We supply office stamps to local stamp shops, which add each customer's text.
We need a hand stamp that carries its own ink and is ready to print again as soon as it is let go.

1. Volume: 500,000 a year.
2. Print: one block of text, 47 x 18 mm, evenly printed at a normal push of 50 N.
3. Effort: no more than 15 N to bring the text down to the paper, pressed in the middle.
4. Aim: the user must see where the print will land, and hit that place within 1 mm.
5. Careless use: it must not jam when pressed 15 mm toward one end, or 5 mm toward the front or back.
6. Rough use: on a desk it must survive a palm's 200 N on top, and a finger's 50 N on any control.
7. Ink: the user renews the supply without tools and without touching the ink. It must not go back in with the ink facing away from the text.
8. Text: the shops have laser engravers and fit the text last, without tools. The user must be able to reach it for cleaning.
9. For needs 7 and 8 the stamp must stay as it is set, with both hands free.
10. Label: a sample print shows on the outside, protected from fingers, and the shop can change it.
11. Size at rest: within 80 x 40 x 95 mm high. Mass: no more than 70 g.
12. Surroundings: indoors. The ink is water-based and will reach the parts inside.
13. Maker: a plastics moulder. Its tools can carry up to four outside slides, and assembly is by hand with simple jigs.

# The design

## What the hand's force has to do

The text covers 47 x 18 = 846 mm². A return spring takes about 12 N of the hand's 50 N, which leaves 38 N, or 45 kPa, for the print. Under a 200 N palm, 188 N passes through the text. The same face must touch ink at rest and paper at the end, so either text or ink has to get out of the way.

## Getting the text from ink to paper

| Option | Room needed | Verdict |
|---|---|---|
| Text faces down, pad slides aside | two widths of 18 mm plus 7 mm of walls = 43 mm deep | over 40 mm |
| Text turns over end for end | swing radius 24 mm; pad and stroke each grow by about 14.5 mm, so about 113 mm high | over 95 mm |
| Text turns about its long axis, under a fixed pad | swing radius 11.3 mm | chosen |

The pad faces down 33.6 mm above the paper. The axle lies 5.4 mm behind the text's face, so the stroke is 33.6 - 2 x 5.4 = 22.8 mm. At mid-height the base is 12.9 mm from middle to wall, which leaves the turning carrier 1.6 mm.

## Turning without smearing

A gear on a full-length rack would turn the text from the first millimetre. Half a turn in 22.8 mm needs a pitch radius of 7.3 mm, but the text's edge is 9 mm out. That edge would rise faster than the axle falls, dig about 0.2 mm into the pad, and wipe the paper in the same way.

So the turn is kept to the middle of the stroke. Hub and guide pin, both 4.9 mm across, run between rails 5.2 mm apart and keep the carrier upright. After 3.9 mm a horn on the carrier meets a lobe beside the slot and starts the turn. The pin swings through a pocket at mid-height, and the second horn finishes on a lower lobe. The last 3.9 mm is straight again.

## One axle, three jobs

| Option | Effect | Verdict |
|---|---|---|
| Stub pins on the carrier's ends | plate carried near its hubs, 24 mm out: over five times the bending in its middle | rejected |
| Steel axle from leg to leg | presses on two saddles 14 mm from the middle | chosen |

With the saddles there, the 9.5 mm overhangs and the middle of the plate bend about equally. The axle also ties the housing's legs together and, in closed slots, keeps the housing on the base.

The lever from leg to saddle is 31 - 14 = 17 mm. At 3 mm diameter, a normal print gives 19 N x 17 mm / 2.65 mm³ = 122 MPa. A palm gives about 600 MPa if the legs only hinge the axle. That is above the 565 MPa or so at which drawn C45 may start to yield, so a palm could leave the axle slightly bent. Before release it needs a larger diameter, or wire with a higher guaranteed yield.

## Pressed off centre

The base's end walls rise to 55 mm as ears, while the long walls stop at 49 mm. At rest this gives the end ribs a guide 29.8 mm long. The pocket interrupts the front rail, so a rib in each corner of the legs keeps the hub from dropping into it. The pocket is 6.8 mm high for a 4.9 mm pin, so one end of the carrier can lead the other.

## Spring and stops

The spring has 0.8 mm wire, 13 mm outside diameter, 7 active coils and a free length of 53 mm: 0.33 N/mm. Fitted at 38.6 mm it gives 4.7 N on the pad, and 12.2 N at the paper.

The paper ends the stroke. Hard shoulders follow 1.5 mm later, because the tolerances of the sizes between foot and text may add up to about 0.6 mm, and the text must still press. At the top the slots stop the axle 0.8 mm above its place on a new pad, so a worn pad is still pressed.

## Reaching ink and text with both hands free

At rest the text lies 0.6 mm inside the pad tray's rim, so the tray cannot slide out. A rocker at each end locks the housing 3.2 mm down. The text then clears the tray's sill by 2.3 mm, and the housing's cut-out clears the tray's top by 1.7 mm. With a lock at one end only, play would let the far end of the text rise about 1.1 mm of that 2.3 mm.

A second notch holds at 22.2 mm, with the text facing out 0.6 mm inside the foot. The spring pulls each tooth further into its notch. If the stamp is pressed while locked at 3.2 mm, a ramp pushes the tooth out.

The tray is a drawer with side runners. Upside down, the runners meet keys in the tunnel and it stops more than 10 mm short.

## Seeing the print and the label

The base is clear, with a centre mark on each long wall. A clear window snaps over the housing's top and shuts in a card.

## Pieces at 500,000 a year

| Piece | Material | Process and what it asks |
|---|---|---|
| Base | clear PC | moulded, four slides; pockets open through the end walls; sprue on the hidden spring post |
| Housing | black ABS | moulded, four slides and an inner pin; 0.7 to 1° of draft outside |
| Die carrier | black ABS | moulded, two end slides; ribs under a 1.3 mm plate |
| Pad tray | black ABS | moulded, open and shut |
| Lock rocker, 2 | acetal | moulded; slides form the face and free the leaves |
| Index window | clear PC | moulded; low end slides form the hooks and the lower grip ribs |
| Axle | C45 steel | wire, cold headed, knurled, zinc plated |
| Return spring | spring steel | coiled with closed ends, zinc plated and baked |
| Die | rubber, 55 Shore A | die-cut blank, laser engraved by the shop |
| Ink pad, film, card | foam, PET, card | die-cut, plain outlines |

Wire, foam, rubber sheet, double-sided film and card are bought in.

## Order of assembly

1. Pass the carrier through the tunnel from the back and lower it into the slots.
2. Stand the spring on its post and lower the housing over it.
3. In a jig, press the axle in from the left.
4. Snap in the rockers. Glue the pad into its tray, ink it and slide the tray in.
5. With the deep lock set, stick the die and its film into the carrier through the open foot.
6. Lay in the card and snap the window on.

## Check against the brief

| Need | Verdict |
|---|---|
| 1 Volume | every piece has a volume process; line rate to be tested |
| 2 Print | 47 x 18 mm met; evenness at 45 kPa to be tested |
| 3 Effort, 15 N | spring 12.2 N; friction to be tested |
| 4 Aim, 1 mm | visible through the base; lengthways play about 0.4 mm a side; accuracy to be tested |
| 5 Off centre | to be tested; estimated at 13 to 36 N, depending on friction |
| 6 Rough use | open: the axle must first be made thicker or stronger for the palm's 200 N; then to be tested, the axle first |
| 7 Ink | met: tray with a recessed pad, keyed against inversion |
| 8 Text | met: self-adhesive, reached through the foot |
| 9 Hands free | met: locks at 3.2 and 22.2 mm |
| 10 Label | met: a 52.4 x 19 mm card takes the 47 x 18 mm print, under a window that a fingernail lifts off |
| 11 Size | met: 70 x 36 x 84 mm |
| 11 Mass | estimated at 50 to 60 g; to be weighed |
| 12 Ink inside | steel is zinc plated; to be tested |
| 13 Maker | met: no more than four outside slides |

Weak spots I accept:

- The rim that places the die leaves 0.1 mm a side, so blanks must be cut closely.
- Draft opens the housing's play from about 0.2 mm on the paper to 0.4 mm at rest, where it can rock a degree or two.
- The text can reach 1.5 mm beyond the foot when there is nothing under it.
- The end walls may sink a little at the axle's bosses, and the housing's draft allows only a fine grain.

design.py (build123d, millimetres) builds the pieces and their assembly, and ends with product, the parts list, where each made piece names the folder of its shop programs. Its other words: bodies: what moves as one, the first standing still; joins: how the copies of a body hold; joints: a tree, each at 0 in the pose drawn; after: joints that move first; holds_by: the pair that keeps a setting, or hand, or load; flexible: thin and springy; stops: copies that meet at the end of a range; followers: pushed along until they touch; springs: their two ends; order: each copy with the way it comes from, and how far; show: about six seconds of the product at work; comes_out: pulls right out; pushed: stays until it is moved on; limbs: a latch, tab or flap that bends as part of its piece; yearly: how many are made in a year; spec: the ratings, loads, sizes and flows of such a product; turn: leaves its place by turning.

FILE: design.py
"""Self-inking text stamp for a 47 x 18 impression."""
from math import cos, radians, sin, tan

from build123d import *


DRAFT, PLAY = 0.5, 0.2
UPWARD, DOWNWARD, OUTWARD = (Align.CENTER, Align.MIN), (Align.CENTER, Align.MAX), (Align.MIN, Align.CENTER)
STANDING = (Align.CENTER, Align.CENTER, Align.MIN)

# Base: X and Y are measured from the middle, Z from the paper
BASE_X, BASE_Y, BASE_H = 29.7, 14.8, 49
BASE_FLAT_X, BASE_CORNER_Y = 23.5, 12.6
BOW_R = ((BASE_X - BASE_FLAT_X) ** 2 + (BASE_Y - BASE_CORNER_Y) ** 2) / (2 * (BASE_Y - BASE_CORNER_Y))  # of the long walls' ends
BASE_WALL, BASE_END_WALL = 1.7, 2.3
EAR_W, EAR_Z = 21, 55
REBATE_X, REBATE_H, REBATE_DEPTH = 25.3, 1, 0.3
MARK_W, MARK_H = 0.45, 3.6
TUNNEL_X, SILL_Z, ROOF_Z = 27.5, 32.7, 41
SCALLOP_R, SCALLOP_DEPTH, KEY_Z = 14, 6.5, 35.5
ROOF_X, ROOF_T, ROOF_RIB_X, ROOF_RIB_H = 22.5, 1.6, 12, 4
SLOT_W, SLOT_Z, RAIL_W, RAIL_X, RAIL_Y = 5.2, 1.8, 1.4, 25.6, 3.2
CAM_Y, CAM_H, CAM_R = 9.7, 12.6, 3.5
POCKET_Y, POCKET_H, MOUTH_Y, MOUTH_H, MOUTH_R = 8.2, 6.8, 4, 10, 1.5  # room for one end of a tilted carrier to lead the other
LOBE_X, LOBE_Y, LOBE_D = 23.7, 4.3, 3.4
NOTCH_X, NOTCH_W, NOTCH_H, NOTCH_RAMP = 28, 11.3, 5.6, 2
POST_W, SPRUE_D = 10.8, 3
RIB_T, WEB_T, ROOT_R, LEAD_IN = 1.3, 1, 0.4, 0.5

# Tray, pad and die
TRAY_L, TRAY_W, TRAY_H, TRAY_WALL, TRAY_FLOOR = 51, 28.4, 8, 1.1, 1.4
ARROW_W, ARROW_SIDE, RELIEF = 2.4, 4.3, 0.2
RUNNER_X, RUNNER_H = TUNNEL_X - PLAY, 1.8
NOSE_RAMP = 0.7
TONGUE_L, TONGUE_BEND, SLIT_W = 7, 4.5, 0.7
DETENT_R, DETENT_W, DETENT_BITE = 2, 2.5, 0.4
PAD_L, PAD_W, PAD_T = 48.6, 26, 6
DIE_L, DIE_W, DIE_T, FILM_T = 47, 18, 2.3, 0.2
CUT_R = 1
TRAY_Z = ROOF_Z - TRAY_H
PAD_Z = ROOF_Z - TRAY_FLOOR - PAD_T
SLIT_X, SLIT_Y = (TRAY_L + SLIT_W) / 2, DETENT_R + SLIT_W / 2

# Die carrier and axle: drops are measured down from the axle
PLATE_X, PLATE_W, PLATE_T = 25.3, 20.2, 1.3
BELLY_DROP, BELLY_R = 5.1, 110
DIE_OFFSET = 5.4  # axle to printing face
RIM_H, SADDLE_X, SADDLE_L = 0.6, 14, 3
AXLE_D, AXLE_L, AXLE_X, AXLE_TIGHT = 3, 67.2, 33.2, 0.04
HEAD_D, HEAD_L, POINT = 3.4, 3, 0.25
HUB_X, HUB_L, HUB_D, BORE_D = 26.9, 5, 4.9, 3.3
GUIDE_DROP, NECK_W = 5, 2.4
HORN_Y, HORN_DROP, HORN_D = 5.5, 0.2, 3
AXLE_PROFILE = [(0, 0), (AXLE_D / 2, 0), (HEAD_D / 2, POINT), (HEAD_D / 2, HEAD_L), (AXLE_D / 2, HEAD_L + LEAD_IN),
                (AXLE_D / 2, AXLE_L - POINT), (AXLE_D / 2 - POINT, AXLE_L), (0, AXLE_L)]
SEAT_Z = DIE_OFFSET - DIE_T - FILM_T
PIVOT_Z, CAM_Z = PAD_Z - DIE_OFFSET, PAD_Z / 2
STROKE = PIVOT_Z - DIE_OFFSET  # from pad to paper
BEDDING, OVERTRAVEL = 0.8, 1.5  # the hard stops lie so far beyond pad and paper
ENTRY_LIFT = ROOF_Z - PLAY / 2 - RIM_H - SEAT_Z - PIVOT_Z  # the carrier goes in through the tunnel, this far above its place
ENTRY_Z = PIVOT_Z + ENTRY_LIFT - GUIDE_DROP - HUB_D / 2 - PLAY

# Housing: Z is measured from the lower edge of its legs
LEG_Z = 25.2
WALL, END_WALL, SIDE_DRAFT, END_DRAFT = 1.8, 2.5, 0.7, 1
SECTIONS = [(24.5, 35, 59, 8), (27, 34.5, 58.9, 7.8), (29.5, 32.9, 58.4, 7.1),  # x, depth, height, shoulder radius
            (31.5, 30.9, 57.4, 6.3), (33.2, 28.7, 55.8, 5.5), (34.3, 26.8, 54, 4.8)]
FLAT_X, DEPTH, HEIGHT, SHOULDER_R = SECTIONS[0]
END_X = SECTIONS[-1][0]
CUTOUT_X, CUTOUT_H, CUTOUT_R, LEG_R = 27.9, 20.7, 1.5, 2.5
DISH_W, DISH_H, DISH_Z, DISH_R, DISH_DEPTH, DISH_SLOPE = 24.4, 48.6, 4.2, 4, 0.8, 18
GROOVE_Z, GROOVE_PITCH, GROOVE_R, GROOVE_W, GROOVE_DEPTH = 36.6, 4.2, 36, 1.5, 0.7
BUMP_W, BUMP_H, BUMP_PROUD, BUMP_R = 15, 2.8, 1.2, 4.6
OPENING_W, OPENING_Z = 10.4, 6.3
JAMB_X, JAMB_W = 31, 12.4
GUIDE_RIB_X, GUIDE_RIB_Y, GUIDE_RIB_T = 18, 8.5, 0.9
GUIDE_RAMP, CORNER_RIB_ANGLE = 20, 58  # degrees
GUIDE_PLAY = 0.15  # base and ribs have the same draft: this play on the paper, 0.37 at rest
STOP_Z, STOP_T = EAR_Z - LEG_Z + STROKE + OVERTRAVEL, 1.5

# Lock rocker: its points are measured from the axis that it rocks about
ROCKER_X, ROCKER_Z, ROCKER_W, ROCK = 31.4, 38.4, 10, 18
ROCKER_FACE = [(2.1, -6.4), (2.4, 0.5), (3.4, 5.8)]
FINGER_W, FINGER_H, NICK_W, NICK_H = 8.4, 5.3, 2.6, 0.3
PADLOCK_W, PADLOCK_H, SHACKLE_W, SHUT_Z, OPEN_Z = 3, 1.5, 2.2, 3.3, -3.9
BACK_X, HEEL_X, TOOTH_Z, TOOTH_T, TOOTH_ROOT = -1.5, 0.9, 6.7, 1.4, (1.5, 4.2)
TRUNNION_D, TRUNNION_GAP = 2.4, 8.4
CLIP_H, BARB_X, BARB, LEAF_Z = 4.4, -0.6, 0.4, -5.6
LEAF = [(BACK_X, 2.2), (-0.1, 2.8), (0.3, 2.8), (0.3, 3.3), (BACK_X, 3.3)]  # plan of a detent leaf
LIP, LIP_H = [(BACK_X, 2.65), (-0.4, 2.65), (HEEL_X, 2.2)], 2.3  # half plan of the lip that the leaves straddle
PAD_LOCK, CLEANING_LOCK, LOCK_DIP = 3, 22, 0.8  # travel at which the housing locks; the tooth swings in a little lower
CATCH_Z = ROCKER_Z + TOOTH_Z * cos(radians(ROCK)) + BACK_X * sin(radians(ROCK))

# Index window and card: Z as for the housing
INDEX_X, INDEX_T, INDEX_Z, NAIL_GAP = 26.5, 1.2, 51.1, 1.2
GRIP_L, GRIP_R, GRIP_PROUD, GRIP_ANGLE, GRIP_PITCH = 4.4, 1.2, 0.5, 143, 26
HOOK_H, HOOK_DEPTH = 1.2, 0.6
CARD_L, CARD_W, CARD_T, CARD_RECESS = 52.4, 19, 0.3, 0.4
SHOULDER_Z = HEIGHT - SHOULDER_R
SHOULDER_Y = DEPTH / 2 - SHOULDER_Z * tan(radians(SIDE_DRAFT)) - SHOULDER_R
SKIRT_Y = SHOULDER_Y + SHOULDER_R - INDEX_T
CARD_Z, CEILING_Z = HEIGHT - INDEX_T - CARD_RECESS, HEIGHT - INDEX_T - WALL

# Return spring: 4.7 N at rest, 12.2 N on the paper
SPRING_D, WIRE_D, COILS, FREE_LENGTH = 13, 0.8, 7, 53
FUNNEL_W, FUNNEL_H = 5, 7
SPRING_Z = ROOF_Z + ROOF_T
SPRING_L = LEG_Z + CEILING_Z - SPRING_Z


def arch(inset=0, depth=DEPTH, height=HEIGHT, radius=SHOULDER_R):
    """Cross section of the housing: leaning walls under round shoulders."""
    with BuildSketch() as outline:
        Trapezoid(depth - 2 * inset, height - inset, 90 - SIDE_DRAFT, align=UPWARD)
        fillet(outline.vertices().group_by(Axis.Y)[-1], radius - inset)
    return outline.sketch


def crown(outer, inner, above):
    """The band over the housing's top, between two depths under its skin."""
    with BuildSketch() as band:
        add(arch(outer))
        add(arch(inner), mode=Mode.SUBTRACT)
        Rectangle(2 * DEPTH, 2 * above, mode=Mode.SUBTRACT)
    return band.sketch


def leaning(x, angle):
    return Plane((x, 0, 0), x_dir=(0, 1, 0), z_dir=(cos(radians(angle)), 0, sin(radians(angle))))


def half_body(wall=0, end_wall=0):
    """Right half of the housing's body or, with walls, of the room inside it."""
    with BuildPart() as body:
        for x, *sizes in SECTIONS:
            share = (x - FLAT_X) / (END_X - FLAT_X)
            with BuildSketch(leaning(x - share ** 2 * end_wall, share * END_DRAFT)):
                add(arch(wall, *sizes))
        loft()
        with BuildSketch(Plane.YZ):
            add(arch(wall))
        extrude(amount=FLAT_X)
    return body.part


def half_room():
    with BuildPart() as room:
        add(half_body(WALL, END_WALL))
        with BuildSketch(Plane.YZ):  # the roof steps down under the index window
            add(crown(0, INDEX_T + WALL, INDEX_Z - NAIL_GAP - RIB_T))
        extrude(amount=INDEX_X + WALL, mode=Mode.SUBTRACT)
        with BuildSketch():  # ribs that slide on the base
            with Locations((BASE_X + GUIDE_PLAY, GUIDE_RIB_Y)):
                Rectangle(END_WALL, GUIDE_RIB_T, align=OUTWARD)
            with Locations((GUIDE_RIB_X, BASE_Y + GUIDE_PLAY)):
                Rectangle(GUIDE_RIB_T, WALL, align=UPWARD)
            with Locations((BASE_FLAT_X, BASE_Y - BOW_R)), PolarLocations(BOW_R + PLAY, 1, CORNER_RIB_ANGLE):
                Rectangle(END_WALL, GUIDE_RIB_T, align=OUTWARD)  # in the leg's corner: keeps the hub out of the cam's pocket
            mirror(about=Plane.XZ)
        extrude(amount=HEIGHT, taper=-DRAFT, mode=Mode.SUBTRACT)
        with BuildSketch(Plane.YZ), Locations((0, CUTOUT_H)):  # the long walls' ribs end in ramps, which ride over the tunnel's sills
            Trapezoid(2 * (BASE_Y + LEAD_IN), WALL, 90 - GUIDE_RAMP, align=UPWARD)
        extrude(amount=FLAT_X)
        with BuildSketch(), Locations((JAMB_X, 0)):  # the wall is thicker where it carries axle and rocker
            Rectangle(WALL, JAMB_W, align=OUTWARD)
        extrude(amount=HEIGHT, taper=-DRAFT, mode=Mode.SUBTRACT)
        with BuildSketch(Plane.XY.offset(STOP_Z)):  # shoulders that land on the base and take the rest of the hand's force
            with Locations((BASE_X - BASE_END_WALL, 0)), GridLocations(0, 2 * GUIDE_RIB_Y, 1, 2):
                Rectangle(END_WALL, STOP_T, align=OUTWARD)
        extrude(amount=HEIGHT - STOP_Z, taper=-DRAFT, mode=Mode.SUBTRACT)
    return room.part


def cutout():
    """The long walls are cut away in front of the tray, which leaves a leg at each end."""
    with BuildSketch(Plane.XZ) as outline:
        Rectangle(2 * CUTOUT_X, CUTOUT_H, align=UPWARD)
        fillet(outline.vertices().group_by(Axis.Y)[-1], CUTOUT_R)
        Rectangle(2 * END_X, 1, align=DOWNWARD)
        fillet(outline.vertices().sort_by_distance((0, 0))[:2], LEG_R)
    return outline.sketch


def rocker_opening():
    with BuildPart() as opening:
        with BuildSketch(Plane.XZ):
            with Locations((BASE_X, OPENING_Z)):
                Rectangle(END_X - BASE_X, CUTOUT_H - OPENING_Z, align=Align.MIN)
            with Locations((ROCKER_X, ROCKER_Z - LEG_Z)):  # a D-shaped trunnion stays at each side
                Circle(TRUNNION_D / 2, mode=Mode.SUBTRACT)
                Rectangle(TRUNNION_D, TRUNNION_D, align=(Align.MAX, Align.CENTER), mode=Mode.SUBTRACT)
        extrude(amount=OPENING_W / 2, both=True)
        with Locations((ROCKER_X, 0, OPENING_Z)):
            Box(2 * TRUNNION_D, TRUNNION_GAP, CUTOUT_H - OPENING_Z, align=STANDING)
        with BuildSketch(Plane.XY.offset(OPENING_Z)), Locations((ROCKER_X, 0)):  # and on the sill a lip, its detent and stop
            Polygon(*((x, -y) for x, y in LIP), *reversed(LIP), align=None)
        extrude(amount=LIP_H, mode=Mode.SUBTRACT)
    return opening.part


def make_housing():
    end_face = leaning(END_X, END_DRAFT)
    with BuildPart() as housing:
        add(half_body())
        fillet(housing.faces().sort_by(Axis.X)[-1].edges().sort_by(Axis.Z)[1:], 1)
        add(half_room(), mode=Mode.SUBTRACT)
        with BuildPart(mode=Mode.SUBTRACT) as dish:  # dished end panel
            with BuildSketch(end_face) as panel, Locations((0, DISH_Z)):
                Trapezoid(DISH_W, DISH_H, 90 - SIDE_DRAFT, align=UPWARD)
                fillet(panel.vertices(), DISH_R)
            extrude(amount=-DISH_DEPTH)
            draft(dish.faces().sort_by(SortBy.AREA)[:-2], end_face, DISH_SLOPE - 90)
            fillet(dish.faces().filter_by(end_face).sort_by(Axis.X)[0].edges(), DISH_R)
        for z in (GROOVE_Z + i * GROOVE_PITCH for i in range(3)):  # grip grooves
            root = END_X - z * tan(radians(END_DRAFT)) - DISH_DEPTH - GROOVE_DEPTH
            with BuildSketch(Plane.XZ), Locations((root, z)):
                Polygon((0, 0), (2 * GROOVE_DEPTH, -GROOVE_W), (2 * GROOVE_DEPTH, GROOVE_W), align=None)
            revolve(axis=Axis((root + GROOVE_R, 0, 0), (0, 0, 1)), mode=Mode.SUBTRACT)
        extrude(cutout(), DEPTH, both=True, mode=Mode.SUBTRACT)
        rims = housing.edges(Select.LAST).filter_by(Axis.X).sort_by(Axis.Y)
        fillet([rims[0], rims[-1]], ROOT_R)
        add(rocker_opening(), mode=Mode.SUBTRACT)
        with BuildSketch(Plane.YZ):  # seat of the index window, with the card's recess
            add(crown(-1, INDEX_T, INDEX_Z - NAIL_GAP))
            with Locations((0, CARD_Z)):
                Rectangle(CARD_W + 3 * PLAY, INDEX_T, align=UPWARD)
        extrude(amount=INDEX_X + PLAY, mode=Mode.SUBTRACT)
        with BuildSketch(Plane.YZ.offset(INDEX_X + PLAY)):  # grooves for the window's hooks
            with Locations((0, INDEX_Z + HOOK_H - PLAY / 2)), GridLocations(2 * SKIRT_Y, 0, 2, 1):
                Rectangle(2 * HOOK_DEPTH + PLAY, HOOK_H + PLAY, align=DOWNWARD)
        extrude(amount=-GRIP_L - 2 * PLAY, mode=Mode.SUBTRACT)
        mirror(about=Plane.YZ)
        for diameter, x in ((AXLE_D, AXLE_X), (HEAD_D, -END_X)):  # a blind hole for the axle's tip, an open one for its head
            with BuildSketch(Plane.YZ), Locations((0, PIVOT_Z - LEG_Z)):
                Circle((diameter - AXLE_TIGHT) / 2)
            extrude(amount=x, mode=Mode.SUBTRACT)
        front = -DEPTH / 2 + (CUTOUT_H + 2 * BUMP_H) * tan(radians(SIDE_DRAFT))
        with BuildSketch(Plane.XY.offset(CUTOUT_H + BUMP_H)) as bump:  # thumb bump
            with BuildLine():
                chord = Line((BUMP_W / 2, front), (-BUMP_W / 2, front))
                SagittaArc(chord @ 1, chord @ 0, -BUMP_PROUD)
            make_face()
            with Locations((0, front)):
                Rectangle(BUMP_W, ROOT_R, align=UPWARD)
        extrude(amount=BUMP_H, dir=(0, 0, -1))
        revolve(bump.sketch.face(), Axis((0, front - BUMP_PROUD + BUMP_R, CUTOUT_H + BUMP_H), (-1, 0, 0)), 50)
        with BuildPart() as seat:  # four ribs funnel the spring to its seat
            with BuildSketch(Plane.XY.offset(CEILING_Z)), PolarLocations(SPRING_D / 2 + PLAY, 4, 45):
                Rectangle(FUNNEL_W, RIB_T, align=OUTWARD)
            extrude(amount=-FUNNEL_H, taper=1)
            chamfer(seat.edges().group_by(Axis.Z)[0].sort_by_distance((0, 0, CEILING_Z))[:4], FUNNEL_W - WEB_T)
    return housing.part


def base_plan(wall=0, end_wall=0):
    """Footprint of the base: long walls that bow in toward flat ends."""
    x, y, corner_y = BASE_X - end_wall, BASE_Y - wall, BASE_CORNER_Y - wall / 2
    with BuildSketch() as plan:
        with BuildLine():
            Line((0, -y), (BASE_FLAT_X, -y))
            TangentArc((BASE_FLAT_X, -y), (x, -corner_y), tangent=(1, 0))
            Line((x, -corner_y), (x, 0))
            mirror(about=Plane.XZ)
            mirror(about=Plane.YZ)
        make_face()
        fillet([v for v in plan.vertices() if abs(v.X) > x - 1 and abs(v.Y) > 1], 0.8)
    return plan.sketch


def cam_track():
    """The axle's slot through the right end wall, whose top ends the return, and the flared pocket that the guide pin swings into."""
    top = PIVOT_Z + BEDDING + AXLE_D / 2
    with BuildPart() as track:
        with BuildSketch(Plane.YZ.offset(ROOF_X)) as outline:
            with Locations((0, (SLOT_Z + top) / 2)):
                SlotOverall(top - SLOT_Z, SLOT_W, rotation=90)
            flank = [(-SLOT_W / 2, MOUTH_H / 2), (-MOUTH_Y, POCKET_H / 2), (-POCKET_Y, POCKET_H / 2)]
            with Locations((0, CAM_Z)):
                Polygon((0, 0), *flank, *((y, -z) for y, z in reversed(flank)), align=None)
            fillet(outline.vertices().filter_by_position(Axis.Y, CAM_Z - MOUTH_H, CAM_Z + MOUTH_H), MOUTH_R)
        extrude(amount=BASE_X - ROOF_X)
        draft(track.faces().sort_by(Axis.X)[1:-1], Plane.YZ.offset(RAIL_X), -DRAFT)
    return track.part


def tunnel():
    """The tray's way through the base."""
    with BuildSketch(Plane.XZ) as mouth, Locations((0, SILL_Z)):
        Rectangle(2 * TUNNEL_X, ROOF_Z - SILL_Z, align=UPWARD)
    with BuildPart() as way:
        extrude(mouth.sketch, BASE_Y)
        draft(way.faces().filter_by(Axis.X), Plane.XZ, -DRAFT)
        with BuildPart() as back:
            with BuildSketch(Plane.XZ):
                with Locations((0, SILL_Z - SCALLOP_DEPTH)):  # at the back, a scallop for the finger that pushes the tray out
                    Circle(SCALLOP_R, align=UPWARD)
                    Rectangle(2 * SCALLOP_R, SCALLOP_DEPTH, align=UPWARD, mode=Mode.INTERSECT)
                with Locations((0, ENTRY_Z)), GridLocations(TUNNEL_X + ROOF_X, 0, 2, 1):  # and notches that let the carrier in
                    Rectangle(TUNNEL_X - ROOF_X, SILL_Z - ENTRY_Z, align=UPWARD)
                add(mouth.sketch_local)
            extrude(amount=-BASE_Y)
            draft(back.faces().filter_by(Axis.X), Plane.XZ, DRAFT)
    return way.part


def make_base():
    waist = Plane.XY.offset(CAM_Z)
    with BuildPart() as base:
        extrude(base_plan(), EAR_Z, taper=DRAFT)
        extrude(base_plan(BASE_WALL, BASE_END_WALL), ROOF_Z, taper=DRAFT, mode=Mode.SUBTRACT)
        bore = section(section_by=waist, mode=Mode.PRIVATE).face().inner_wires()[0]
        with BuildPart(mode=Mode.SUBTRACT) as upper:  # above the cams the walls open upward, round the roof
            extrude(Face(bore), EAR_Z, dir=(0, 0, 1))
            draft(upper.faces().sort_by(Axis.Z)[1:-1], waist, -DRAFT)
            Box(2 * ROOF_X, 2 * BASE_Y, SPRING_Z, align=STANDING, mode=Mode.SUBTRACT)
        split(bisect_by=Plane.YZ)
        with Locations((0, 0, BASE_H)), GridLocations(0, EAR_W + BASE_Y, 1, 2):  # the end walls rise on as ears, which lengthen the guide
            Box(2 * BASE_X, BASE_Y, EAR_Z, align=STANDING, mode=Mode.SUBTRACT)
        with BuildSketch():  # rebate round the ends of the rim
            add(base_plan(-1, -1))
            add(base_plan(REBATE_DEPTH, REBATE_DEPTH), mode=Mode.SUBTRACT)
            split(bisect_by=Plane.YZ.offset(REBATE_X))
        extrude(amount=REBATE_H, mode=Mode.SUBTRACT)
        for end in (SILL_Z, 0):  # rails guide hub and guide pin; the tray slides over them
            with BuildSketch(waist), Locations((RAIL_X, 0)), GridLocations(0, 2 * RAIL_Y, 1, 2):
                Rectangle(NOTCH_X - RAIL_X, RAIL_W, align=OUTWARD)
            extrude(amount=end - CAM_Z, taper=DRAFT)
        add(tunnel(), mode=Mode.SUBTRACT)
        with BuildSketch(Plane.YZ.offset(NOTCH_X)), Locations((-CAM_Y, CAM_Z)):  # cam
            RectangleRounded(CAM_Y + 1, CAM_H, CAM_R, align=OUTWARD)
        extrude(amount=RAIL_X + PLAY - NOTCH_X)
        with BuildSketch(Plane.YZ.offset(NOTCH_X)), Locations((-LOBE_Y, CAM_Z)):  # the pocket parts this into the two lobes
            SlotOverall(SLOT_W + 2 * LOBE_D, LOBE_D, rotation=90)
        extrude(amount=LOBE_X - NOTCH_X)
        add(cam_track(), mode=Mode.SUBTRACT)
        chamfer(base.edges(Select.LAST).filter_by_position(Axis.X, BASE_X - LEAD_IN, BASE_X), ROOT_R)
        with BuildSketch(Plane.XZ), Locations((BASE_X, CATCH_Z - PAD_LOCK), (BASE_X, CATCH_Z - CLEANING_LOCK)):  # lock notches; pressed on, the tooth rides out
            Polygon((0, 0), (NOTCH_X - BASE_X, 0), (NOTCH_X - BASE_X, NOTCH_RAMP - NOTCH_H), (0, -NOTCH_H), align=None)
        extrude(amount=NOTCH_W / 2, both=True, mode=Mode.SUBTRACT)
        with BuildSketch(Plane.YZ.offset(RAIL_X)):  # the upper notch is open to the tunnel; under it, a window for the tray's bead
            with Locations((0, CATCH_Z - PAD_LOCK)):
                Rectangle(NOTCH_W, NOTCH_H - NOTCH_RAMP, align=DOWNWARD)
            with Locations((0, SILL_Z)):
                Rectangle(DETENT_W, TRAY_Z + RUNNER_H + PLAY - SILL_Z, align=UPWARD)
        extrude(amount=BASE_X - RAIL_X, mode=Mode.SUBTRACT)
        with Locations((NOTCH_X, -RAIL_Y, KEY_Z)):  # a key across that notch stops the tooth, and bars a tray that is upside down
            Box(NOTCH_X - RAIL_X - PLAY, WEB_T, SPRING_Z - KEY_Z, align=(Align.MAX, Align.CENTER, Align.MIN))
        with BuildSketch(Plane.XY.offset(SPRING_Z)), Locations((ROOF_RIB_X, 0)):  # rib across the roof
            Rectangle(RIB_T, 2 * BASE_Y - BASE_WALL)
        extrude(amount=ROOF_RIB_H, taper=DRAFT)
        mirror(about=Plane.YZ)
        with BuildSketch(Plane.XY.offset(SPRING_Z)):  # cross-shaped spring post
            Rectangle(POST_W, ROOF_T)
            Rectangle(ROOF_T, POST_W)
            Circle(SPRUE_D / 2 + 0.25)
        extrude(amount=EAR_Z - SPRING_Z, taper=1)
        with GridLocations(0, 2 * BASE_Y, 1, 2):  # centre marks to aim by
            Box(MARK_W, MARK_W, MARK_H, rotation=(0, 0, 45), align=STANDING, mode=Mode.SUBTRACT)
    return base.part

def make_carrier():
    """Lies along its axle, die seat up. Horns and guide pin roll along the base's cam as a pinion does on a rack."""
    channel = BORE_D + PLAY
    bay = (PLATE_W - channel) / 2 - 2 * WEB_T
    with BuildPart() as carrier:
        with BuildSketch(Plane.YZ) as plate:  # plate with four ribs; the axle lies between the inner two
            with Locations((0, SEAT_Z + RIM_H)):
                Trapezoid(PLATE_W, SEAT_Z + RIM_H + BELLY_DROP, 90 + DRAFT, align=DOWNWARD)
            with Locations((0, SEAT_Z - PLATE_T)), GridLocations((PLATE_W + channel) / 2, 0, 2, 1):
                Trapezoid(bay, 2 * BELLY_DROP, 90 - DRAFT, align=DOWNWARD, mode=Mode.SUBTRACT)
            with Locations((0, channel / 2)):
                Trapezoid(channel + PLAY, 2 * BELLY_DROP, 90 - DRAFT, align=DOWNWARD, mode=Mode.SUBTRACT)
            fillet(plate.vertices().filter_by_position(Axis.Y, 0, SEAT_Z), ROOT_R)
        extrude(amount=PLATE_X)
        with Locations((LOBE_X - LEAD_IN, 0, -HORN_DROP)):  # the inner ribs end short of the cam's lobes
            Box(HUB_L, 2 * HORN_Y, 2 * BELLY_DROP, align=(Align.MIN, Align.CENTER, Align.MAX), mode=Mode.SUBTRACT)
        with BuildSketch(Plane.XY.offset(-BELLY_DROP)), Locations((SADDLE_X, 0)), GridLocations(0, (PLATE_W + channel) / 2, 1, 2):  # cross ribs
            Rectangle(WEB_T, bay + WEB_T)
        extrude(amount=BELLY_DROP + channel / 2, taper=-DRAFT)
        with Locations((SADDLE_X, 0, AXLE_D / 2)):  # the axle presses on two saddles, not at the ends, so the die prints evenly
            Box(SADDLE_L, channel + WEB_T, LEAD_IN, align=STANDING)
        with BuildSketch(Plane.XZ), Locations((0, -BELLY_DROP)):  # fish belly
            Circle(BELLY_R, align=UPWARD)
        extrude(amount=PLATE_W, both=True, mode=Mode.INTERSECT)
        with BuildSketch(Plane.YZ.offset(LOBE_X)), Locations((0, -HORN_DROP)):  # cheek with two horns
            Rectangle(PLATE_W - WEB_T, SEAT_Z, align=UPWARD)
            with GridLocations(2 * HORN_Y, 0, 2, 1):
                Circle(HORN_D / 2)
        extrude(amount=PLATE_X - LOBE_X)
        with BuildSketch(Plane.YZ.offset(LOBE_X)), Locations((0, -GUIDE_DROP)):  # guide pin
            Rectangle(NECK_W, GUIDE_DROP, align=UPWARD)
            Circle(HUB_D / 2)
        extrude(amount=HUB_X - LOBE_X)
        with BuildSketch(Plane.YZ.offset(HUB_X)):  # hub
            Circle(HUB_D / 2)
        extrude(amount=-HUB_L)
        with Locations(Plane.YZ.offset(HUB_X)):
            Hole(BORE_D / 2, HUB_L)
        with BuildSketch(Plane.XY.offset(SEAT_Z)):  # a rim round the seat places the die
            RectangleRounded(DIE_L + PLAY, DIE_W + PLAY, CUT_R)
        extrude(amount=RIM_H, mode=Mode.SUBTRACT)
        mirror(about=Plane.YZ)
    return carrier.part


def make_axle():
    """Stands on its head. Head and tip are knurled and pressed into the housing's legs, and so tie them together."""
    with BuildPart() as axle:
        with BuildSketch(Plane.XZ):
            Polygon(*AXLE_PROFILE, align=None)
        revolve()
    return axle.part


def make_tray():
    """Open side down."""
    with BuildPart() as tray:
        with BuildSketch():
            RectangleRounded(TRAY_L, TRAY_W, 1)
        extrude(amount=TRAY_H, taper=DRAFT)
        fillet(tray.edges().group_by(Axis.Z)[-1], 0.6)
        with BuildSketch():  # runners
            RectangleRounded(2 * RUNNER_X, TRAY_W - PLAY, 0.6)
            with Locations((TUNNEL_X + DETENT_BITE - DETENT_R, 0)):  # a bead clicks into the base
                Circle(DETENT_R)
            with Locations((SLIT_X, SLIT_Y)):  # two slits free the tongue that it springs on
                SlotCenterPoint((0, -(TONGUE_L + DETENT_R) / 2), (0, 0), SLIT_W, mode=Mode.SUBTRACT)
                Rectangle(BASE_X - SLIT_X, SLIT_W, align=OUTWARD, mode=Mode.SUBTRACT)
            split(bisect_by=Plane.YZ)
            mirror(about=Plane.YZ)
        extrude(amount=RUNNER_H)
        with BuildSketch(Plane.XZ.offset(TRAY_W / 2 + RELIEF)):  # arrow
            Triangle(a=ARROW_W, b=ARROW_SIDE, c=ARROW_SIDE, align=UPWARD)
        extrude(amount=-TRAY_WALL)
        with BuildSketch():
            RectangleRounded(TRAY_L - 2 * TRAY_WALL, TRAY_W - 2 * TRAY_WALL, 0.6)
        extrude(amount=TRAY_H - TRAY_FLOOR, taper=DRAFT, mode=Mode.SUBTRACT)
        fillet(tray.edges(Select.LAST).group_by(Axis.Z)[-1], ROOT_R)
        with BuildSketch(Plane.XZ):  # lead-in for the die's ends
            Trapezoid(TRAY_L - 2 * (TRAY_WALL - ROOT_R), TRAY_WALL, 45, align=UPWARD)
        extrude(amount=PLATE_W / 2, both=True, mode=Mode.SUBTRACT)
        with BuildSketch(Plane.YZ), Locations((TRAY_W / 2, 0)):  # a ramp under the nose lifts it onto the back sill
            Trapezoid(2 * NOSE_RAMP, NOSE_RAMP, 45, 90, align=UPWARD)
        extrude(amount=BASE_X, both=True, mode=Mode.SUBTRACT)
    return tray.part


def make_rocker():
    """Stands unlocked, face toward +X. Its clip turns on the housing's trunnions; two leaves click it into either position."""
    low, high = ROCKER_FACE[0], ROCKER_FACE[-1]
    seat = (TRUNNION_D + PLAY) / 2
    with BuildSketch() as shackle:
        Circle(SHACKLE_W / 2)
        Circle(SHACKLE_W / 2 - MARK_W, mode=Mode.SUBTRACT)
        split(bisect_by=Plane.ZX)
    with BuildPart() as marks:  # raised finger marks
        with BuildSketch(Plane.XZ):
            with BuildLine():
                ThreePointArc(*ROCKER_FACE)
            trace(line_width=2 * RELIEF)
        extrude(amount=ROCKER_W / 2, both=True)
        with BuildSketch(Plane.YZ):
            with Locations((0, low[1]), (0, high[1])):
                Ellipse(FINGER_W / 2, FINGER_H)
                Ellipse(FINGER_W / 2 - MARK_W, FINGER_H - MARK_W, mode=Mode.SUBTRACT)
            with Locations((0, low[1] + MARK_W)):
                Rectangle(ROCKER_W, high[1] - low[1] - 2 * MARK_W, align=UPWARD, mode=Mode.INTERSECT)
            for z, swing in ((SHUT_Z, 0), (OPEN_Z, -SHACKLE_W / 2 - MARK_W)):  # a shut and an open padlock
                with Locations((swing, z)):
                    add(shackle.sketch)
                with Locations((0, z)):
                    Rectangle(PADLOCK_W, PADLOCK_H, align=DOWNWARD)
        extrude(amount=2 * high[0], mode=Mode.INTERSECT)
    with BuildPart() as rocker:
        with BuildSketch(Plane.XZ) as side:
            with BuildLine():
                ThreePointArc(*ROCKER_FACE)
                Polyline(high, (BACK_X, TOOTH_Z), (BACK_X, TOOTH_Z - TOOTH_T), TOOTH_ROOT, (HEEL_X, CLIP_H / 2), (BACK_X, CLIP_H / 2),
                         (BACK_X, -CLIP_H / 2), (HEEL_X, -CLIP_H), (HEEL_X, low[1]), low)
            make_face()
            fillet(side.vertices().sort_by_distance(TOOTH_ROOT)[0], 2 * ROOT_R)
            fillet(side.vertices().sort_by(Axis.Y)[-1], ROOT_R)
        extrude(amount=ROCKER_W / 2)
        draft(rocker.faces().sort_by(Axis.Y)[1:-1], Plane.XZ, DRAFT)
        with BuildSketch(Plane.XZ):  # the clip, whose upper jaw hooks behind the trunnions
            Circle(seat)
            split(bisect_by=Plane.YZ)
            jaw = [(0, seat), (BARB_X, seat + PLAY / 2), (BARB_X, TRUNNION_D / 2 - BARB), (BACK_X, seat)]
            Polygon(*jaw, (BACK_X, -seat - PLAY), (0, -seat), align=None)
        extrude(amount=ROCKER_W, both=True, mode=Mode.SUBTRACT)
        with Locations((HEEL_X, 0, 0)):  # the lower jaw stays only at the trunnions
            Box(CLIP_H, TRUNNION_GAP, -low[1], align=(Align.MAX, Align.CENTER, Align.MAX), mode=Mode.SUBTRACT)
        with BuildSketch(Plane.XY.offset(LEAF_Z)):  # a leaf hangs from the upper jaw; its long flank throws the rocker open
            Polygon(*LEAF, align=None)
        extrude(amount=CLIP_H / 2 - PLAY - LEAF_Z, taper=-DRAFT)
        mirror(about=Plane.XZ)
        with BuildSketch(Plane.YZ.offset(high[0])), Locations((0, low[1])):  # nick in the lower edge, which hides the gate
            Trapezoid(NICK_W, NICK_H, 45, align=UPWARD)
        extrude(amount=-high[0], mode=Mode.SUBTRACT)
        add(marks.part)
    return rocker.part


def make_window():
    """Shares the housing's origin."""
    with BuildPart() as window:
        with BuildSketch(Plane.YZ):
            add(crown(0, INDEX_T, INDEX_Z))
        extrude(amount=INDEX_X)
        with BuildSketch(Plane.YZ.offset(INDEX_X)):
            with Locations((-SHOULDER_Y, SHOULDER_Z)):  # grip ribs on the front shoulder
                with PolarLocations(SHOULDER_R + GRIP_PROUD - GRIP_R, 2, GRIP_ANGLE, 2 * GRIP_PITCH):
                    Circle(GRIP_R)
            add(arch(INDEX_T / 2), mode=Mode.SUBTRACT)
            with Locations((SKIRT_Y, INDEX_Z), (-SKIRT_Y, INDEX_Z)):  # snap hooks, sloped both ways so that a nail lifts them out
                Polygon((0, 0), (HOOK_DEPTH, HOOK_H / 2), (0, HOOK_H), (-HOOK_DEPTH, HOOK_H / 2), align=None)
        extrude(amount=-GRIP_L)
        mirror(about=Plane.YZ)
    return window.part


def cut_sheet(length, width, thickness):
    with BuildPart() as sheet:
        with BuildSketch():
            RectangleRounded(length, width, CUT_R)
        extrude(amount=thickness)
    return sheet.part


def make_pad():
    return cut_sheet(PAD_L, PAD_W, PAD_T)  # without its ink and its napped face


def make_die():
    return cut_sheet(DIE_L, DIE_W, DIE_T)  # a blank: the stamp shop engraves each order's text


def make_film():
    return cut_sheet(DIE_L, DIE_W, FILM_T)


def make_card():
    return cut_sheet(CARD_L, CARD_W, CARD_T)


def make_spring():
    with BuildPart() as spring:  # the room that the coil takes
        Cylinder(SPRING_D / 2, SPRING_L, align=STANDING)
        Cylinder(SPRING_D / 2 - WIRE_D, SPRING_L, align=STANDING, mode=Mode.SUBTRACT)
    return spring.part


if __name__ == "__main__":
    rocker = make_rocker()  # one at each end
    assembly = Compound(children=[
        Location() * make_base(),  # Base-1
        Location((0, 0, TRAY_Z)) * make_tray(),  # Pad tray-1
        Location((0, 0, PAD_Z)) * make_pad(),  # Ink pad-1
        Location((0, 0, SPRING_Z)) * make_spring(),  # Return spring-1
        Location((0, 0, PIVOT_Z)) * make_carrier(),  # Die carrier-1
        Location((AXLE_X - AXLE_L, 0, PIVOT_Z), (0, 90, 0)) * make_axle(),  # Axle-1
        Location((0, 0, PIVOT_Z + SEAT_Z)) * make_film(),  # Adhesive film-1
        Location((0, 0, PAD_Z - DIE_T)) * make_die(),  # Die-1
        Location((0, 0, LEG_Z)) * make_housing(),  # Housing-1
        Location((ROCKER_X, 0, ROCKER_Z)) * rocker,  # Lock rocker-1
        Location((-ROCKER_X, 0, ROCKER_Z), (0, 0, 180)) * rocker,  # Lock rocker-2
        Location((0, 0, LEG_Z + CARD_Z)) * make_card(),  # Index card-1
        Location((0, 0, LEG_Z)) * make_window(),  # Index window-1
    ])

product = {
    "name": "Self-inking stamp 47 x 18",
    "yearly": 500000,
    "pieces": {
        "Base": {"folder": "base", "material": "PC", "finish": "clear"},
        "Housing": {"folder": "housing", "material": "ABS", "finish": "black plastic"},
        "Die carrier": {"folder": "carrier", "material": "ABS", "finish": "black plastic"},
        "Axle": {"folder": "axle", "material": "steel C45", "finish": "zinc steel"},
        "Pad tray": {"folder": "tray", "material": "ABS", "finish": "black plastic"},
        "Lock rocker": {"folder": "rocker", "material": "acetal (POM)", "finish": "black plastic"},
        "Index window": {"folder": "window", "material": "PC", "finish": "clear"},
        "Index card": {"folder": "card", "material": "card", "finish": "white card"},
        "Ink pad": {"folder": "pad", "material": "foam", "finish": "black foam"},
        "Die": {"folder": "die", "material": "rubber NR", "finish": "dark grey rubber"},
        "Adhesive film": {"folder": "film", "material": "PET", "finish": "clear", "flexible": True},
        "Return spring": {"folder": "spring", "material": "spring steel", "finish": "zinc steel"},
    },
    "bodies": {
        "base": ["Base-1"],
        "housing": ["Housing-1", "Axle-1", "Index card-1", "Index window-1"],
        "carrier": ["Die carrier-1", "Adhesive film-1", "Die-1"],
        "tray": ["Pad tray-1", "Ink pad-1"],
        "right rocker": ["Lock rocker-1"],
        "left rocker": ["Lock rocker-2"],
    },
    "joins": [
        ["Index window-1", "Housing-1", "snap"],
        ["Axle-1", "Housing-1", "press"],
        ["Lock rocker-1", "Housing-1", "snap"],  # the rockers snap on and then turn
        ["Lock rocker-2", "Housing-1", "snap"],
        ["Adhesive film-1", "Die carrier-1", "glue"],  # the film is self-adhesive on both faces
        ["Die-1", "Adhesive film-1", "glue"],
        ["Ink pad-1", "Pad tray-1", "glue"],
    ],
    "joints": [
        {"name": "press", "type": "slide", "on": "base", "moves": "housing", "at": [0, 0, PIVOT_Z], "axis": [0, 0, -1],
         "range": [-BEDDING, STROKE + OVERTRAVEL]},
        {"name": "turn", "type": "hinge", "on": "housing", "moves": "carrier", "at": [0, 0, PIVOT_Z], "axis": [-1, 0, 0], "range": [0, 180]},
        {"name": "tray", "type": "slide", "on": "base", "moves": "tray", "at": [0, 0, TRAY_Z], "axis": [0, -1, 0], "range": [-32, 32],
         "after": {"press": PAD_LOCK}, "comes_out": True, "holds_by": ["Pad tray-1", "Base-1"]},
        # each lock also goes in at CLEANING_LOCK + LOCK_DIP
        {"name": "right lock", "type": "hinge", "on": "housing", "moves": "right rocker", "at": [ROCKER_X, 0, ROCKER_Z], "axis": [0, -1, 0],
         "range": [0, ROCK], "after": {"press": PAD_LOCK + LOCK_DIP}, "holds_by": ["Lock rocker-1", "Housing-1"]},
        {"name": "left lock", "type": "hinge", "on": "housing", "moves": "left rocker", "at": [-ROCKER_X, 0, ROCKER_Z], "axis": [0, 1, 0],
         "range": [0, ROCK], "after": {"press": PAD_LOCK + LOCK_DIP}, "holds_by": ["Lock rocker-2", "Housing-1"]},
    ],
    "stops": [
        {"joint": "press", "at": -BEDDING, "between": ["Axle-1", "Base-1"]},
        {"joint": "press", "at": STROKE + OVERTRAVEL, "between": ["Housing-1", "Base-1"]},  # in the hand; on a desk the paper stops the die at STROKE
        {"joint": "right lock", "at": 0, "between": ["Lock rocker-1", "Housing-1"]},
        {"joint": "right lock", "at": ROCK, "between": ["Lock rocker-1", "Base-1"]},
        {"joint": "left lock", "at": 0, "between": ["Lock rocker-2", "Housing-1"]},
        {"joint": "left lock", "at": ROCK, "between": ["Lock rocker-2", "Base-1"]},
    ],
    "limbs": [
        {"name": "right tongue", "of": "Pad tray-1", "box": [[SLIT_X, -TONGUE_L, -1], [BASE_X, SLIT_Y, TRAY_H]],
         "at": [RUNNER_X - SLIT_W, -TONGUE_L, 0], "axis": [0, 0, 1], "range": [0, TONGUE_BEND]},
        {"name": "left tongue", "of": "Pad tray-1", "box": [[-BASE_X, -TONGUE_L, -1], [-SLIT_X, SLIT_Y, TRAY_H]],
         "at": [SLIT_W - RUNNER_X, -TONGUE_L, 0], "axis": [0, 0, -1], "range": [0, TONGUE_BEND]},
    ],
    "followers": [
        {"joint": "turn", "between": ["Die carrier-1", "Base-1"], "pushed": True},
        {"joint": "right tongue", "between": ["right tongue", "Base-1"], "toward": -1},
        {"joint": "left tongue", "between": ["left tongue", "Base-1"], "toward": -1},
    ],
    "springs": [{"copy": "Return spring-1", "from": ["base", [0, 0, SPRING_Z]], "to": ["housing", [0, 0, SPRING_Z + SPRING_L]]}],
    "order": [
        {"put": ["Base-1"]},
        {"put": ["Die carrier-1"], "path": [[0, 0, ENTRY_LIFT], [0, 30, 0]]},
        {"put": ["Return spring-1"], "from": [0, 0, 1], "travel": 15},
        {"put": ["Housing-1"], "from": [0, 0, 1], "travel": 60},
        {"put": ["Axle-1"], "from": [-1, 0, 0], "travel": 70},  # a jig holds the carrier in line and the legs apart
        {"put": ["Lock rocker-1"], "from": [1, 0, 0], "travel": 10},
        {"put": ["Lock rocker-2"], "from": [-1, 0, 0], "travel": 10},
        {"group": "pad", "steps": [{"put": ["Pad tray-1"]}, {"put": ["Ink pad-1"], "from": [0, 0, -1], "travel": 10}]},
        {"put": ["@pad"], "from": [0, -1, 0], "travel": 35},
        {"group": "die", "steps": [{"put": ["Die-1"]}, {"put": ["Adhesive film-1"], "from": [0, 0, -1], "travel": 5}]},
        # the die goes on through the open foot, with the housing locked at CLEANING_LOCK
        {"put": ["@die"], "turn": {"at": [0, 0, PIVOT_Z], "axis": [-1, 0, 0], "angle": 180}, "from": [0, 0, -1], "travel": 30},
        {"put": ["Index card-1"], "from": [0, 0, 1], "travel": 5},
        {"put": ["Index window-1"], "from": [0, 0, 1], "travel": 12},
    ],
    "spec": {"size": [70, 36, 84], "grams": 50,
             "loads": [{"joint": "press", "newtons": 50},  # a usual print, then a palm's and a finger's full force
                       {"on": "Index window-1", "newtons": 200, "way": [0, 0, -1]},
                       {"on": "Lock rocker-1", "newtons": 50, "way": [-1, 0, 0]}],
             "work": [{"drive": "press", "by": "hand", "out": "turn", "travel": 180}]},
    "show": [
        {"move": {"press": PAD_LOCK + LOCK_DIP}, "seconds": 0.2, "steady": True},
        {"move": {"press": STROKE - 3}, "seconds": 3.4, "steady": True},
        {"move": {"press": STROKE}, "seconds": 0.3, "steady": True},
        {"move": {"press": STROKE - 4}, "seconds": 0.2, "steady": True},
        {"move": {"press": PAD_LOCK + LOCK_DIP}, "seconds": 3.2, "steady": True},
        {"move": {"right lock": ROCK, "left lock": ROCK}, "seconds": 0.2},
        {"move": {"tray": 20}, "seconds": 0.6},
        {"move": {"tray": 0}, "seconds": 0.5},
        {"move": {"right lock": 0, "left lock": 0}, "seconds": 0.2},
        {"move": {"press": 0}, "seconds": 0.5, "steady": True},
    ],
}
